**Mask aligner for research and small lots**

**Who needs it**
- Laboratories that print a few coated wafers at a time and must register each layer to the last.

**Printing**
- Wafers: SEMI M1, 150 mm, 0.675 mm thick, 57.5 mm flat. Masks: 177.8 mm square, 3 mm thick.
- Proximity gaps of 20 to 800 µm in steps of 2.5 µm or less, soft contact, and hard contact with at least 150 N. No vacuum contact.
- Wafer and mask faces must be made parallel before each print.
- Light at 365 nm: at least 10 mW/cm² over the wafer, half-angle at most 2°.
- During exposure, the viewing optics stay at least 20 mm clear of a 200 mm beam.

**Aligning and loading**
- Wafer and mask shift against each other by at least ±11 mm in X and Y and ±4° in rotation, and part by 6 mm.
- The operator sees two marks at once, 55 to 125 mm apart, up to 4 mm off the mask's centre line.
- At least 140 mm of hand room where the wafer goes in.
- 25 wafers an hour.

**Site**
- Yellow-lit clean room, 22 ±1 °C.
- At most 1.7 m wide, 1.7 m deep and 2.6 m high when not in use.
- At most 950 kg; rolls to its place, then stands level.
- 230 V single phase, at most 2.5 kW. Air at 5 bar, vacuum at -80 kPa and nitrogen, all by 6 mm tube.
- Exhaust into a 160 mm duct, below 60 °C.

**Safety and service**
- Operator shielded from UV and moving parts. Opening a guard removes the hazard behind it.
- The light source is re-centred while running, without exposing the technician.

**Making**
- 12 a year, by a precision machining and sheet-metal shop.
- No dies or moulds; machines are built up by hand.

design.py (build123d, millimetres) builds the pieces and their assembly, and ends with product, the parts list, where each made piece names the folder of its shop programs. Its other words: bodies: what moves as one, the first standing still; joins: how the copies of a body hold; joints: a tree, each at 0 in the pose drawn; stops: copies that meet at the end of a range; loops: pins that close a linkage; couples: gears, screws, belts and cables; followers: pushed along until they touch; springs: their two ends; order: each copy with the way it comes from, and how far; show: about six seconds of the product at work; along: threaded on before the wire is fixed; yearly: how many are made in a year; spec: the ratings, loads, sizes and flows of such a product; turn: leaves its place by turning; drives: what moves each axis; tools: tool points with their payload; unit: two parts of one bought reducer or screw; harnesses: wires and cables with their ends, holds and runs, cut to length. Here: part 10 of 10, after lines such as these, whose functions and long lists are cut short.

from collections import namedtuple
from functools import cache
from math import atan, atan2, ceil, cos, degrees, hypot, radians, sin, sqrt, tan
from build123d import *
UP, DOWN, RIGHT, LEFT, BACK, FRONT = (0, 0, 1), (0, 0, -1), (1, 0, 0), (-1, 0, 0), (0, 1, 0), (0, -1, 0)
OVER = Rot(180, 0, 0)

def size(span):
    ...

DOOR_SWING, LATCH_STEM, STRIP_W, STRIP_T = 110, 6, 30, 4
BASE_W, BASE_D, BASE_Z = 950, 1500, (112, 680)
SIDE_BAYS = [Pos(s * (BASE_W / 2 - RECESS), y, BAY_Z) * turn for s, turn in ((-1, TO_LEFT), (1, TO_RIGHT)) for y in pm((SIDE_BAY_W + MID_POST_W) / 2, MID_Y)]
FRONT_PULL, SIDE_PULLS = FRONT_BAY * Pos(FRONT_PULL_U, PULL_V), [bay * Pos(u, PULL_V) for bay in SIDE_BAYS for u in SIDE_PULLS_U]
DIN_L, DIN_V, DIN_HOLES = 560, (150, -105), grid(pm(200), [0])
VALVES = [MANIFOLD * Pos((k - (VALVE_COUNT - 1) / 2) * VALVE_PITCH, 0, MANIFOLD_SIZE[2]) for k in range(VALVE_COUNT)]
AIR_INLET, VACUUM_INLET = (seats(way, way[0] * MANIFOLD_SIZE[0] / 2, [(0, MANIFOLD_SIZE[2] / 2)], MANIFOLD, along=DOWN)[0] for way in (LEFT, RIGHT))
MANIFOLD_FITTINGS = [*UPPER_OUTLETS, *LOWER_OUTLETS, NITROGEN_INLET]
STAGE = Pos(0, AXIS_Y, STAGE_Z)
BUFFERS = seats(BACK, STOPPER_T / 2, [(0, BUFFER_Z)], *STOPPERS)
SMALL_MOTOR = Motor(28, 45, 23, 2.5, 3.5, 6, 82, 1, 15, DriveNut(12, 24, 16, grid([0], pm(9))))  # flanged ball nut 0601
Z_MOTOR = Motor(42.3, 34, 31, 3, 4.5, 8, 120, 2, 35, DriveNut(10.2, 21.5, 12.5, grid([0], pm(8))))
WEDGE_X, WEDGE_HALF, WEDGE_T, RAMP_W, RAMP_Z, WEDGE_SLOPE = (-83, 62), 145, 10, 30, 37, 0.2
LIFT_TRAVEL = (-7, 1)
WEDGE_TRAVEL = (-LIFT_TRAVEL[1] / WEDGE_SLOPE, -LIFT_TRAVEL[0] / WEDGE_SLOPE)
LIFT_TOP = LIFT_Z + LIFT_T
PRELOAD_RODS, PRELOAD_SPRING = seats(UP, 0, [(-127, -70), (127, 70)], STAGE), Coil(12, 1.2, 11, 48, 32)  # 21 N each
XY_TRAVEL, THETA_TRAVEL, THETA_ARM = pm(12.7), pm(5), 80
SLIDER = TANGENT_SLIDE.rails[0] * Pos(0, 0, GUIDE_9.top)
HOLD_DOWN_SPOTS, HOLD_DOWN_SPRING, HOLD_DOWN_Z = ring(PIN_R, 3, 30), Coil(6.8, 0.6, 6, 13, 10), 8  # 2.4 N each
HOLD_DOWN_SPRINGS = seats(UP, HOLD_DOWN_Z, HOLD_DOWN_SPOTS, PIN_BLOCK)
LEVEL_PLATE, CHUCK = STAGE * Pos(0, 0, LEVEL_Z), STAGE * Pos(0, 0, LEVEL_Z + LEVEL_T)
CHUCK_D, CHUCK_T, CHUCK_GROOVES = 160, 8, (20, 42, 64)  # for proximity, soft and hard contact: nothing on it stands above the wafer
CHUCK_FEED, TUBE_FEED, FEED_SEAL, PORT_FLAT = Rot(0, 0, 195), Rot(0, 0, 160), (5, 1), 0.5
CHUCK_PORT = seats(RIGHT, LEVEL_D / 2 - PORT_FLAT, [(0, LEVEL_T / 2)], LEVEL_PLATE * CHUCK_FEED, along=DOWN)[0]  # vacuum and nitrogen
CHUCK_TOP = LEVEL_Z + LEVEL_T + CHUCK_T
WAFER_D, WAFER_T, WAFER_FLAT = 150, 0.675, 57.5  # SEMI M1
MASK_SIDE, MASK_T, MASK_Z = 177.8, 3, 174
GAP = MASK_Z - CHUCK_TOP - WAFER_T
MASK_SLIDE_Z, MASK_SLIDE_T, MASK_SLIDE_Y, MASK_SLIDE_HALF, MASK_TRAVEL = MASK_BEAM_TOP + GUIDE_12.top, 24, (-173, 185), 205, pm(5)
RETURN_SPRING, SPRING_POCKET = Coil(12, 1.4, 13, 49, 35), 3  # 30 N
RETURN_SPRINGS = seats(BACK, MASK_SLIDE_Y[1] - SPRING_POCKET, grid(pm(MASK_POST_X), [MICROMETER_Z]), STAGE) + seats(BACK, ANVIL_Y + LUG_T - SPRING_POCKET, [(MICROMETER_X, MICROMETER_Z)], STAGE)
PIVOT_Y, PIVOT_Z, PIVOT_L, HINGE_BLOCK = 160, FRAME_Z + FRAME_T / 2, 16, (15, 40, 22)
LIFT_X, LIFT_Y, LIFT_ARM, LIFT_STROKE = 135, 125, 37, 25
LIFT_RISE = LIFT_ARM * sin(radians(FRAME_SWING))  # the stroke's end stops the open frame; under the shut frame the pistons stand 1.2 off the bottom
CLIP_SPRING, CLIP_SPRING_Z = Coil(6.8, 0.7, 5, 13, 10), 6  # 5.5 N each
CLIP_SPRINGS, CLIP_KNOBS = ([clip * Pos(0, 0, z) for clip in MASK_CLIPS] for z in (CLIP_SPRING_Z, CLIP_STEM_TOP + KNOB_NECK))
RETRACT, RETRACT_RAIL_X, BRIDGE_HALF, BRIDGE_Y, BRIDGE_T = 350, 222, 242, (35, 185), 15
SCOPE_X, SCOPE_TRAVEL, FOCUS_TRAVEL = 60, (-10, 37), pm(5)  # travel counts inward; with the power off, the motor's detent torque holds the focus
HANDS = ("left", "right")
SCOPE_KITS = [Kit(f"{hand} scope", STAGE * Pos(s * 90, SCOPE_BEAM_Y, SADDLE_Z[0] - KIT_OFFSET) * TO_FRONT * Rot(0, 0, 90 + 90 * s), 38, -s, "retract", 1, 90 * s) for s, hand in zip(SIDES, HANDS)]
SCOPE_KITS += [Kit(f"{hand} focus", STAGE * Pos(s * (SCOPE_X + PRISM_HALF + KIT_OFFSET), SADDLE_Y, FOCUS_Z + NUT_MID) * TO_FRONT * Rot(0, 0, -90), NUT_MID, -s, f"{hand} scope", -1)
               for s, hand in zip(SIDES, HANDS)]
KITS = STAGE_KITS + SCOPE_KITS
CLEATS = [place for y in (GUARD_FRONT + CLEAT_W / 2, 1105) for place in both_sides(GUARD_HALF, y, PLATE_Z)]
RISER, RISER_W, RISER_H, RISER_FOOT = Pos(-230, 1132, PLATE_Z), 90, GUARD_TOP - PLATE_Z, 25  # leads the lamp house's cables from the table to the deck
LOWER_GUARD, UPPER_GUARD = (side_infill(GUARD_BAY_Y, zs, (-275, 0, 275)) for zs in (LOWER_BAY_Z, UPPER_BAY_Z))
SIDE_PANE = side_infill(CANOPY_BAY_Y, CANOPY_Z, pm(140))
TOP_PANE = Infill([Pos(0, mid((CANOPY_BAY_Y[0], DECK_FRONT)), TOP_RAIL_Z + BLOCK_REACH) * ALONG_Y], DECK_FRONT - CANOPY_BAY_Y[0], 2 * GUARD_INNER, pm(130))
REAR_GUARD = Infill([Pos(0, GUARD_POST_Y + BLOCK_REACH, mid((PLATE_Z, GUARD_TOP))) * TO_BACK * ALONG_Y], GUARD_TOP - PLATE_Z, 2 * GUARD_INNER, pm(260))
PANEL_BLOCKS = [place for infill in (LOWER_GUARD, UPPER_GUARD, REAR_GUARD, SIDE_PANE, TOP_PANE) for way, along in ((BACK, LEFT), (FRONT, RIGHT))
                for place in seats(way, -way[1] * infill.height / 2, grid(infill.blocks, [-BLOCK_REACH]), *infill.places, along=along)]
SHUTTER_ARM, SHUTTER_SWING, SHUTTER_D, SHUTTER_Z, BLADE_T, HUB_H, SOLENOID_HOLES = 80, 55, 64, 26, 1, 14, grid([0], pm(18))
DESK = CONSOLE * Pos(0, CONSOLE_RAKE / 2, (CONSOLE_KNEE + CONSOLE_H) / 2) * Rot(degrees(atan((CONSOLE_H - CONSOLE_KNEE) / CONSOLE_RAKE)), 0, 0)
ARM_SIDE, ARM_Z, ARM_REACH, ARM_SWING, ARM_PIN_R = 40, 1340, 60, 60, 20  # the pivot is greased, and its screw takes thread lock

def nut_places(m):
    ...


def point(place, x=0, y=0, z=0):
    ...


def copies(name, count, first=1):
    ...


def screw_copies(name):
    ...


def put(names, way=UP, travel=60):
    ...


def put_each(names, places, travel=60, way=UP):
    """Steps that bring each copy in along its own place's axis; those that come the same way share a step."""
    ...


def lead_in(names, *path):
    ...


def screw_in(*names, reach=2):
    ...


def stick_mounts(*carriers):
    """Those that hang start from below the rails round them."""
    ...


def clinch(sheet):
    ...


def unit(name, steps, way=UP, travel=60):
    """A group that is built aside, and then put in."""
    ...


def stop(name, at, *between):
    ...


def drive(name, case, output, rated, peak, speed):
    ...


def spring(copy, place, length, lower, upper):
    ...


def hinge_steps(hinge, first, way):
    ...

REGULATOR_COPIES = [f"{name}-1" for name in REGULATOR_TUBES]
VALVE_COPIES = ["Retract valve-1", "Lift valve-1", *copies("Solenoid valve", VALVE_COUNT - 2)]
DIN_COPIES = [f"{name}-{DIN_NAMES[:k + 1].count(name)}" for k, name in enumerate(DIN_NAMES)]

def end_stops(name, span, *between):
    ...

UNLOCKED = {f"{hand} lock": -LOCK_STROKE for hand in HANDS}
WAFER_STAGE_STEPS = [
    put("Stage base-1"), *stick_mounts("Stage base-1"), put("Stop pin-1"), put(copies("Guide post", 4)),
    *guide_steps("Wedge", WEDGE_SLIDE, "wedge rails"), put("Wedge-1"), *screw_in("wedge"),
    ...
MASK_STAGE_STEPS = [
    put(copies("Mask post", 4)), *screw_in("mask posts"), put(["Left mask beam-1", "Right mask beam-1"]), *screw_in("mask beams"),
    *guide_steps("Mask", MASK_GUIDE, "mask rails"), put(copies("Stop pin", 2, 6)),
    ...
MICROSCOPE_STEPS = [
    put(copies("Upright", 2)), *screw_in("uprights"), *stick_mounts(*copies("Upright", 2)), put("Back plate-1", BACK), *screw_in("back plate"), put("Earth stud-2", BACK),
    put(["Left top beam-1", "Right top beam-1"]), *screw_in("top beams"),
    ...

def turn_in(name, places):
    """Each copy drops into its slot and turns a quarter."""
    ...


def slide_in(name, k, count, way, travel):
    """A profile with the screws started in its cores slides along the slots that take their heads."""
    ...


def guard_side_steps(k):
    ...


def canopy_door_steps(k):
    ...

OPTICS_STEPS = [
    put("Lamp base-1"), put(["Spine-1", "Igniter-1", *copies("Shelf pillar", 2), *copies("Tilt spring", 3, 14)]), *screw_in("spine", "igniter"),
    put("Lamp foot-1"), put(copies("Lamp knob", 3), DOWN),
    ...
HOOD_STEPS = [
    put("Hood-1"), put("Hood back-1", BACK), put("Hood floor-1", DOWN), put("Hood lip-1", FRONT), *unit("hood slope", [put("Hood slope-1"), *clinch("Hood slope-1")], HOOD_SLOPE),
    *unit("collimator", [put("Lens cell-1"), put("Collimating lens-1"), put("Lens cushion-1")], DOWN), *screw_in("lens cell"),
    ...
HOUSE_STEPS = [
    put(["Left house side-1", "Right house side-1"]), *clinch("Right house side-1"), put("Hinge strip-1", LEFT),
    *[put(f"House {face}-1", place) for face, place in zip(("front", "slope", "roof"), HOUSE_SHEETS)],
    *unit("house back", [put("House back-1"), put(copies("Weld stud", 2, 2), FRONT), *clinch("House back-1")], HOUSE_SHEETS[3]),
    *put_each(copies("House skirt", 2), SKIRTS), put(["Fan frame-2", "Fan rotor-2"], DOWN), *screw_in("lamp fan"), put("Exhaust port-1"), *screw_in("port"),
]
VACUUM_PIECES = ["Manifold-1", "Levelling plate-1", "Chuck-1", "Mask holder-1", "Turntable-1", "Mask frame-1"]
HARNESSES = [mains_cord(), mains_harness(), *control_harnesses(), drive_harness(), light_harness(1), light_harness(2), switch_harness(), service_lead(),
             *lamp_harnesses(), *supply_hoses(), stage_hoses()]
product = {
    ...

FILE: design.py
    "stops": [
        stop("front door", 0, "Front door-1", "Front panel-1"),
        stop("front door", DOOR_SWING, "Black hinge door leaf-1", "Black hinge fixed leaf-1"),
        *end_stops("wedge", WEDGE_TRAVEL, "Wedge-1", "Stop pin-1"),
        *end_stops("y axis", XY_TRAVEL, "Y plate-1", "Stop pin-2"),
        *end_stops("x axis", XY_TRAVEL, "X plate-1", "Stop pin-3"),
        *end_stops("mask y", MASK_TRAVEL, "Mask slide-1", "Stop pin-6"),
        stop("mask frame", 0, "Mask frame-1", "Turntable-1"),
        stop("retract", 0, "Bridge-1", "Shock absorber-1"),
        stop("retract", RETRACT, "Bridge-1", "Shock absorber-2"),
        *end_stops("left scope", SCOPE_TRAVEL, "Left saddle-1", "Stop pin-8"),
        *end_stops("right scope", SCOPE_TRAVEL, "Right saddle-1", "Stop pin-9"),
        *end_stops("left focus", FOCUS_TRAVEL, "Left focus plate-1", "Stop pin-10"),
        *end_stops("right focus", FOCUS_TRAVEL, "Right focus plate-1", "Stop pin-11"),
        *[stop(f"{hand} door", 0, f"Door stop-{k}", "Transom-1") for k, hand in enumerate(HANDS, 1)],
        *[stop(f"{hand} door", DOOR_SWING, f"Hinge door leaf-{2 * k - 1}", f"Hinge fixed leaf-{2 * k - 1}") for k, hand in enumerate(HANDS, 1)],
        stop("lamp door", 0, "Lamp door-1", "Right house side-1"),
        stop("lamp door", DOOR_SWING, "Black hinge door leaf-3", "Black hinge fixed leaf-3"),
        *end_stops("monitor arm", (0, ARM_SWING), "Monitor arm-1", "Arm pin-1"),
    ],
    "loops": [
        {"type": "slot", "between": ["theta", "tangent"], "at": point(SLIDER, z=12), "axis": list(UP), "along": list(BACK)},
        {"type": "slot", "between": ["frame lift", "mask frame"], "at": point(STAGE, -LIFT_X, PIVOT_Y - LIFT_ARM, PIVOT_Z), "axis": list(LEFT), "along": list(BACK)},
    ],
    "couples": [
        {"follows": "wedge screw", "drive": "wedge", "ratio": 360 / Z_MOTOR.lead, "between": ["Z screw-1", "Z nut-1"], "unit": True},
        *[{"follows": f"{kit.name} screw", "drive": kit.name, "ratio": -kit.way * 360 / SMALL_MOTOR.lead, "between": [f"Ball screw-{k}", f"Ball nut-{k}"], "unit": True}
          for k, kit in enumerate(KITS, 1)],
    ],
    "followers": [
        {"joint": "z lift", "between": ["Follower roller-1", "Wedge-1"], "toward": -1},
        *[{"joint": f"level pin {k}", "between": [f"Levelling pin-{k}", "Levelling plate-1"], "toward": 1} for k in (1, 2, 3)],
        {"joint": "mask y", "between": ["Mask slide-1", "Micrometer thimble-1"], "toward": -1},
        {"joint": "mask theta", "between": ["Turntable finger-1", "Micrometer thimble-2"], "toward": -1},
    ],

    "springs": [
        *[spring(f"Preload spring-{k}", rod * Pos(0, 0, LIFT_TOP), PRELOAD_SPRING.length, "z lift", "frame") for k, rod in enumerate(PRELOAD_RODS, 1)],
        *[spring(f"Hold down spring-{k}", place, HOLD_DOWN_SPRING.length, "level", "theta") for k, place in enumerate(HOLD_DOWN_SPRINGS, 1)],
        *[spring(f"Return spring-{k}", place, RETURN_SPRING.length, "mask y", "frame") for k, place in enumerate(RETURN_SPRINGS[:2], 1)],
        spring("Return spring-3", RETURN_SPRINGS[2], RETURN_SPRING.length, "mask theta", "mask y"),
        *[spring(f"Clip spring-{k}", CLIP_SPRINGS[k - 1], CLIP_SPRING.length, "mask frame", f"{hand} clip") for k, hand in enumerate(HANDS, 1)],
    ],
    "drives": [
        drive("base fan", "Fan frame-1", "Fan rotor-1", 0.015, 0.03, 16800),
        drive("wedge", "Z motor-1", "Z screw-1", 120, 180, 10),
        drive("y axis", "Axis motor-1", "Ball screw-1", 60, 100, 10),
        drive("x axis", "Axis motor-2", "Ball screw-2", 60, 100, 10),
        drive("theta", "Axis motor-3", "Ball screw-3", 4.8, 8, 5),
        drive("frame lift", "Lift cylinder-1", "Lift rod-1", 310, 310, 25),  # both cylinders on one valve, 155 N each
        *[drive(name, f"Lock cylinder-{k}", f"Lock bolt-{k}", 20, 25, 50) for k, name in enumerate(UNLOCKED, 1)],
        drive("retract", "Rodless barrel-1", "Rodless slider-1", 56, 56, 250),  # a 12 bore at 5 bar, too weak to crush a finger
        *[drive(kit.name, f"Axis motor-{k}", f"Ball screw-{k}", 60, 100, 10) for k, kit in enumerate(SCOPE_KITS, 4)],
        drive("lamp fan", "Fan frame-2", "Fan rotor-2", 0.015, 0.03, 16800),
        drive("shutter", "Shutter solenoid-1", "Solenoid shaft-1", 0.2, 0.3, 550),
    ],
    "order": [
        put(copies("Side rail", 2)), put(copies("Cross rail", 5)),
        put(copies("Post", 4) + copies("Mid post", 2) + copies("Rear post", 2)),
        put(copies("Top side rail", 2)), put(copies("Cross rail", 5, 6)),
        put(copies("Corner cover", 2), FRONT),
        put(copies("Front foot plate", 2) + copies("Mid foot plate", 2) + copies("Rear foot plate", 2), DOWN),
        put(copies("Tube plug", 4), BACK),
        put(copies("Castor fork", 4) + copies("Castor wheel", 4), DOWN),
        put(copies("Nut M16", 6), DOWN), put(copies("Levelling foot", 6), DOWN, 140),
        put("Floor-1", FRONT, BASE_D), *screw_in("floor"), put("Earth stud-1"),
        put("Table top-1"), *screw_in("table top"), put("Grommet-1"), *stick_mounts("Table top-1", "Mid post-1"),
        put("Table plate-1"), *screw_in("table plate"), put(copies("Table grommet", 3)),
        *unit("shelf", [put("Shelf-1"), put(copies("Shelf gusset", 2), DOWN)]), *screw_in("shelf"),
        *unit("electric plate", [put("Electric plate-1"), put(copies("Rail strip", 2), LEFT), put([*copies("DIN rail", 2), "Wire duct-1"], RIGHT), *screw_in("din rails", "wire duct"),
                                 *[put(device, BACK, DIN_L) for device in DIN_COPIES]], RIGHT, 350),
        *screw_in("electric plate"),
        {"group": "air plate", "steps": [
            put("Air plate-1"), put([*copies("Pressure gauge", 2), "Vacuum gauge-1"], FRONT), put(copies("Gauge socket", 3), BACK),
            put(REGULATOR_COPIES, BACK, 110), put(copies("Regulator nut", 3), FRONT),
            put("Manifold-1", FRONT), *screw_in("manifold"), *put_each(copies("Inlet elbow", 2), [AIR_INLET, VACUUM_INLET], 10),
            *put_each(copies("Push-in fitting", len(MANIFOLD_FITTINGS)), MANIFOLD_FITTINGS, 10), put(VALVE_COPIES, FRONT), *screw_in("valves"),
            put("Silencer-1", LEFT, 10), put(copies("Pressure switch", 4) + copies("Line filter", 2), BACK)]},
        lead_in(["@air plate"], (0, 0, 6), (0, -220, 0)), lead_in(screw_copies("air plate"), (0, 0, 12), (0, 100, 0), (450, 0, 0)),
        put(["Lamp supply-1", "Vision computer-1"], LEFT, 500), *screw_in("lamp supply", "computer"),
        put(copies("Isolator", 4)),
        *unit("aligner", WAFER_STAGE_STEPS + MASK_STAGE_STEPS + MICROSCOPE_STEPS),
        lead_in(screw_copies("isolators")[::2], (0, 0, 80), (0, -100, 0)), lead_in(screw_copies("isolators")[1::2], (0, 0, 260), (0, 150, 0)),
        *[step for k, place in enumerate(BUFFERS, 1) for step in unit(f"stopper {k}", [put(f"Stopper-{k}"), put(f"Buffer-{k}", place)], place * OVER)],
        *screw_in("stoppers"), put("Sensor box-1"), *screw_in("junction box"),
        *unit("guard frame", [*unit("left guard side", guard_side_steps(1)), *unit("right guard side", guard_side_steps(2), RIGHT),
                              *slide_in("Transom", 2, 2, FRONT, 600), *slide_in("Transom", 1, 2, FRONT, 60), *slide_in("Transom", 3, 2, BACK, 120),
                              *turn_in("Hammer nut M4", nut_places(4)), *turn_in("Hammer nut M6", nut_places(6)), *turn_in("Panel block", PANEL_BLOCKS),
                              put(copies("Knee bracket", 2), FRONT), *screw_in("knees")], UP, 750),
        *put_each(copies("Cleat", 4), CLEATS), *screw_in("frame feet", "cleats"), put("Cable riser-1", UP, RISER_H),
        lead_in(screw_copies("riser foot"), (0, 0, 80), (0, -60, 0), (0, 0, RISER_H)), put("Deck-1"), *screw_in("deck"), lead_in(screw_copies("riser head"), (0, 0, -80), (-350, 0, 0)),
        *stick_mounts("Deck-1", "Transom-2", "Wide post-1", "Canopy rail-1"),
        *put_each(copies("Lower guard", 2) + copies("Upper guard", 2) + ["Rear guard-1", *copies("Side pane", 2), "Top pane-1"],
                  LOWER_GUARD.places + UPPER_GUARD.places + REAR_GUARD.places + SIDE_PANE.places + TOP_PANE.places), *screw_in("guard panels", "panes"), *stick_mounts("Top pane-1"),
        put(copies("Door catch", 2), DOWN, 20), *screw_in("catches"), *canopy_door_steps(1), *canopy_door_steps(2), *screw_in("canopy hinges"),
        put(copies("Hinge switch", 2) + copies("Switch head", 2) + copies("Switch shaft", 2), UP, 80), *screw_in("hinge switches"),
        *unit("optics", OPTICS_STEPS), put("Deck grommet-1"), *screw_in("lamp lugs", "anode post"), put("Earth stud-3", LEFT, 10),
        *screw_in("lamp base"), *unit("lamp house", HOUSE_STEPS, UP, 750), *screw_in("house"),  # slung through the beam window and the hatch's opening
        *unit("hood", HOOD_STEPS, FRONT), lead_in(screw_copies("hood")[2:], (0, 100, 0), (0, 0, 60), (150, 0, 0)), lead_in(screw_copies("hood")[:2], (0, 100, 0), (0, 0, 60), (420, 0, 0)),
        *unit("hatch", [put("Mirror hatch-1"), put("Switch magnet-2", FRONT)], BACK), *screw_in("hatch"),
        *unit("lamp door", [put("Lamp door-1"), put(["Weld stud-4", "Switch magnet-1"], LEFT), put(["Light trap-1", "Lamp door handle-1"], RIGHT), *hinge_steps("Black hinge", 3, RIGHT), *screw_in("lamp handle", "lamp door")], RIGHT),
        *screw_in("lamp hinges"), put(copies("Lamp latch stud", 2) + copies("Lamp latch lever", 2), RIGHT),
        put(copies("Console spacer", 4)),
        *unit("console", [put("Console shell-1"), put("Left console side-1", LEFT), put("Right console side-1", RIGHT), put("Console floor-1", DOWN),
                          put(["Touch panel-1", "Touch screen-1", "Stop guard-1", "Legend plate-1"], DESK), *screw_in("touch panel", reach=100),
                          put(["Stop button-1", "Stop head-1", "Push button-1", "Button cap-1"], DESK, 80), put(copies("Panel nut", 2, 2), DESK * OVER),
                          put("Service port-1", FRONT), lead_in(screw_copies("service port"), (0, 150, 0), (0, 0, 60), (320, 0, 0)), put("Cable gland-2", BACK), put("Gland nut-2", FRONT)]),
        *screw_in("console"), put(["UV meter-1", "Meter screen-1", "Dose controller-1", "Dose screen-1", "Dimmer-1", "Dimmer front-1"]),
        put("Arm bracket-1", LEFT), *screw_in("arm bracket"), put("Arm pin-1"), put("Monitor arm-1"), put("Wave washer-1"), put("Arm pivot-1"),
        *stick_mounts("Monitor arm-1"), put("Monitor bar-1", FRONT), *screw_in("monitor bar"), put(copies("Monitor", 2) + copies("Monitor screen", 2), FRONT), *screw_in("monitors"),
        *unit("rear panel", [put("Rear panel-1"), put("Weld stud-1", FRONT), put(["Fan frame-1", "Fan rotor-1"], FRONT), *screw_in("base fan"),
                             put(["Cable gland-1", "Main switch-1", "Shut-off valve-1", *copies("Bulkhead union", 2)], BACK, 80),
                             put(["Gland nut-1", "Panel nut-1", *copies("Bulkhead nut", 3)], FRONT, 80)], BACK, 100),
        *screw_in("rear panel"), put("Duct lid-1", RIGHT, 150), put("Console cover-1", RIGHT), *screw_in("console cover"), put("Flush pull-10", RIGHT),
        *put_each(copies("Side panel", 4), SIDE_BAYS), *screw_in("side panels"),
        *unit("front panel", [put("Front panel-1"), put("Front hinge strip-1", BACK), *clinch("Front panel-1")], FRONT), *screw_in("front panel"),
        *put_each(copies("Flush pull", 9), [*SIDE_PULLS, FRONT_PULL]),
        *unit("front door", [put("Front door-1"), put("Door infill-1", BACK), *screw_in("door infill"), *hinge_steps("Black hinge", 1, FRONT), *screw_in("front door")], FRONT),
        *screw_in("front hinges"),
        put(["Front latch stud-1", "Front latch lever-1"], FRONT),
    ],
    # Supplies, with source, current and protection:
    #   230 V mains         rear gland, main switch                9 A     main breaker C13
    #   230 V lamp          contactor                              6 A     main breaker
    #   230 V instruments   control breaker 2                      0.2 A   C6
    #   40 V lamp           lamp supply, igniter in the cathode    25 A    the supply's current limit
    #   24 V                rail supply, on control breaker 1      12 A    0 V is bonded to earth; each branch has its fuse on the fuse row:
    #     motion            through both safety relays             5.1 A   T6.3 A, 0.75 mm2: drivers (4 A) and 24 V safe (retract and lift valves, shutter)
    #     holding           IO module, second group                1.8 A   T2.5 A, AWG24: locks, brake, levelling, nitrogen, vacuums, lamp fan, blower
    #     controller        controller, sensors, console           1 A     T1.6 A, 0.14 mm2
    #     relays            both safety relays, contactor coil     0.5 A   T1 A, 0.25 mm2
    #     computer; base fan and each monitor                      3.8 A   T4 A, 0.75 mm2; T1 A each, 0.34 mm2
    #   3.6 V               light board, from the controller       1.4 A   its two current sinks
    # Loads and sensors, with drive or input, and cable (harness):
    #   wedge, y, x, theta, two spacing and two focus motors   drivers 1 to 8; they home on their stop pins   8x0.14 screened (Drives)
    #   nine valves, shutter solenoid                          outputs of the IO module                       AWG24 pairs, 2x0.34 (Controls)
    #   base fan                                               always on                                      2x0.34 (Controls)
    #   lamp fan, blower                                       IO module; a stall alarm puts the lamp out     3x0.25 (Controls, Lamp house)
    #   air, wafer, mask and frame pressure switches           controller: no move or exposure without them   2x0.14 (Controls)
    #   two illuminators                                       light board, set by the dimmer                 AWG24 pairs (Left and Right light)
    #   two cameras, two monitors                              vision computer                                USB (Drives), HDMI and 2x0.34 (Controls)
    #   wedge limit sensor, frame open switch                  inputs of the IO module                        3x0.14, 2x0.14 (Drives)
    #   scopes in, scopes out and frame shut switches          sensor box, inputs of the IO module            2x0.14 (Cylinder switches), 5x0.14 (Controls)
    #   stop button, lamp door, hatch, thermostat              safety relay 1: drops 24 V motion, the monitored contactor and the lamp supply's interlock   4x0.25, 2x0.25
    #   both canopy doors                                      safety relay 2: stops the drives and shuts the shutter; lamp, vacuums and brake stay on      4x0.25
    "harnesses": HARNESSES,
    "tools": [{"on": "Chuck-1", "at": point(STAGE, z=CHUCK_TOP), "payload_kg": 18}],  # hard contact: 0.1 bar under the wafer
    "show": [
        {"move": {"retract": RETRACT, "wedge": WEDGE_TRAVEL[1], **UNLOCKED}, "seconds": 1.2},
        {"move": {"frame lift": LIFT_RISE}, "seconds": 0.8},
        {"move": {"frame lift": 0}, "seconds": 0.8},
        {"move": {"retract": 0, "wedge": 0, "left lock": 0, "right lock": 0}, "seconds": 1.2},
        {"move": {"left scope": 25, "right scope": 25, "left focus": 3, "right focus": 3, "x axis": 10, "y axis": -10, "theta": 4,
                  "y micrometer": 1440, "theta micrometer": 1440}, "seconds": 0.8},
        {"move": {"left scope": 0, "right scope": 0, "left focus": 0, "right focus": 0, "x axis": 0, "y axis": 0, "theta": 0,
                  "y micrometer": 0, "theta micrometer": 0}, "seconds": 0.8},
        {"move": {"retract": RETRACT, "wedge": -GAP / WEDGE_SLOPE}, "seconds": 1.2},
        {"move": {"shutter": SHUTTER_SWING, "lamp fan": 720, "base fan": 720}, "light": True, "seconds": 0.4},
        {"move": {"shutter": 0, "lamp fan": 1440, "base fan": 1440}, "seconds": 0.4},
    ],
    "spec": {
        "size": [1530, 1520, 2280],
        "grams": 750000,
        "volts": 230, "watts": 2000, "bar": 5, "wafer": WAFER_D, "range_c": [21, 23],
        "vacuum": VACUUM_PIECES, "mbar": 200, "wetted": [*VACUUM_PIECES, "Pin block-1"], "meets": ["dry air", "N2", "isopropanol"],
        "hot": {"Arc lamp-1": 200},  # at its bases
        "work": [{"drive": "wedge", "by": "motor", "out": "z lift", "travel": size(LIFT_TRAVEL), "newtons": 180, "rated": 120}],
        "flows": [{"of": "air", "bar": 5, "in": point(AIR_INLET, z=-12), "out": point(VALVES[0], z=-1), "bore": 2},
                  {"of": "nitrogen", "bar": 0.1, "in": point(CHUCK_PORT, z=-10), "out": point(CHUCK * CHUCK_FEED, CHUCK_GROOVES[1], 0, CHUCK_T - 1), "bore": 2}],
        "loads": [{"on": "Chuck-1", "newtons": 180, "way": list(DOWN), "at": point(STAGE, z=CHUCK_TOP)}, {"in": "Manifold-1", "bar": 5}],
        "mates": [["Chuck-1", "wafer chuck 150", point(STAGE, z=CHUCK_TOP), list(UP)],
                  ["Mask holder-1", "mask nest 177.8", point(STAGE, z=MASK_Z + MASK_T), list(DOWN)],
                  ["Monitor bar-1", "VESA 75"]],
    },
}
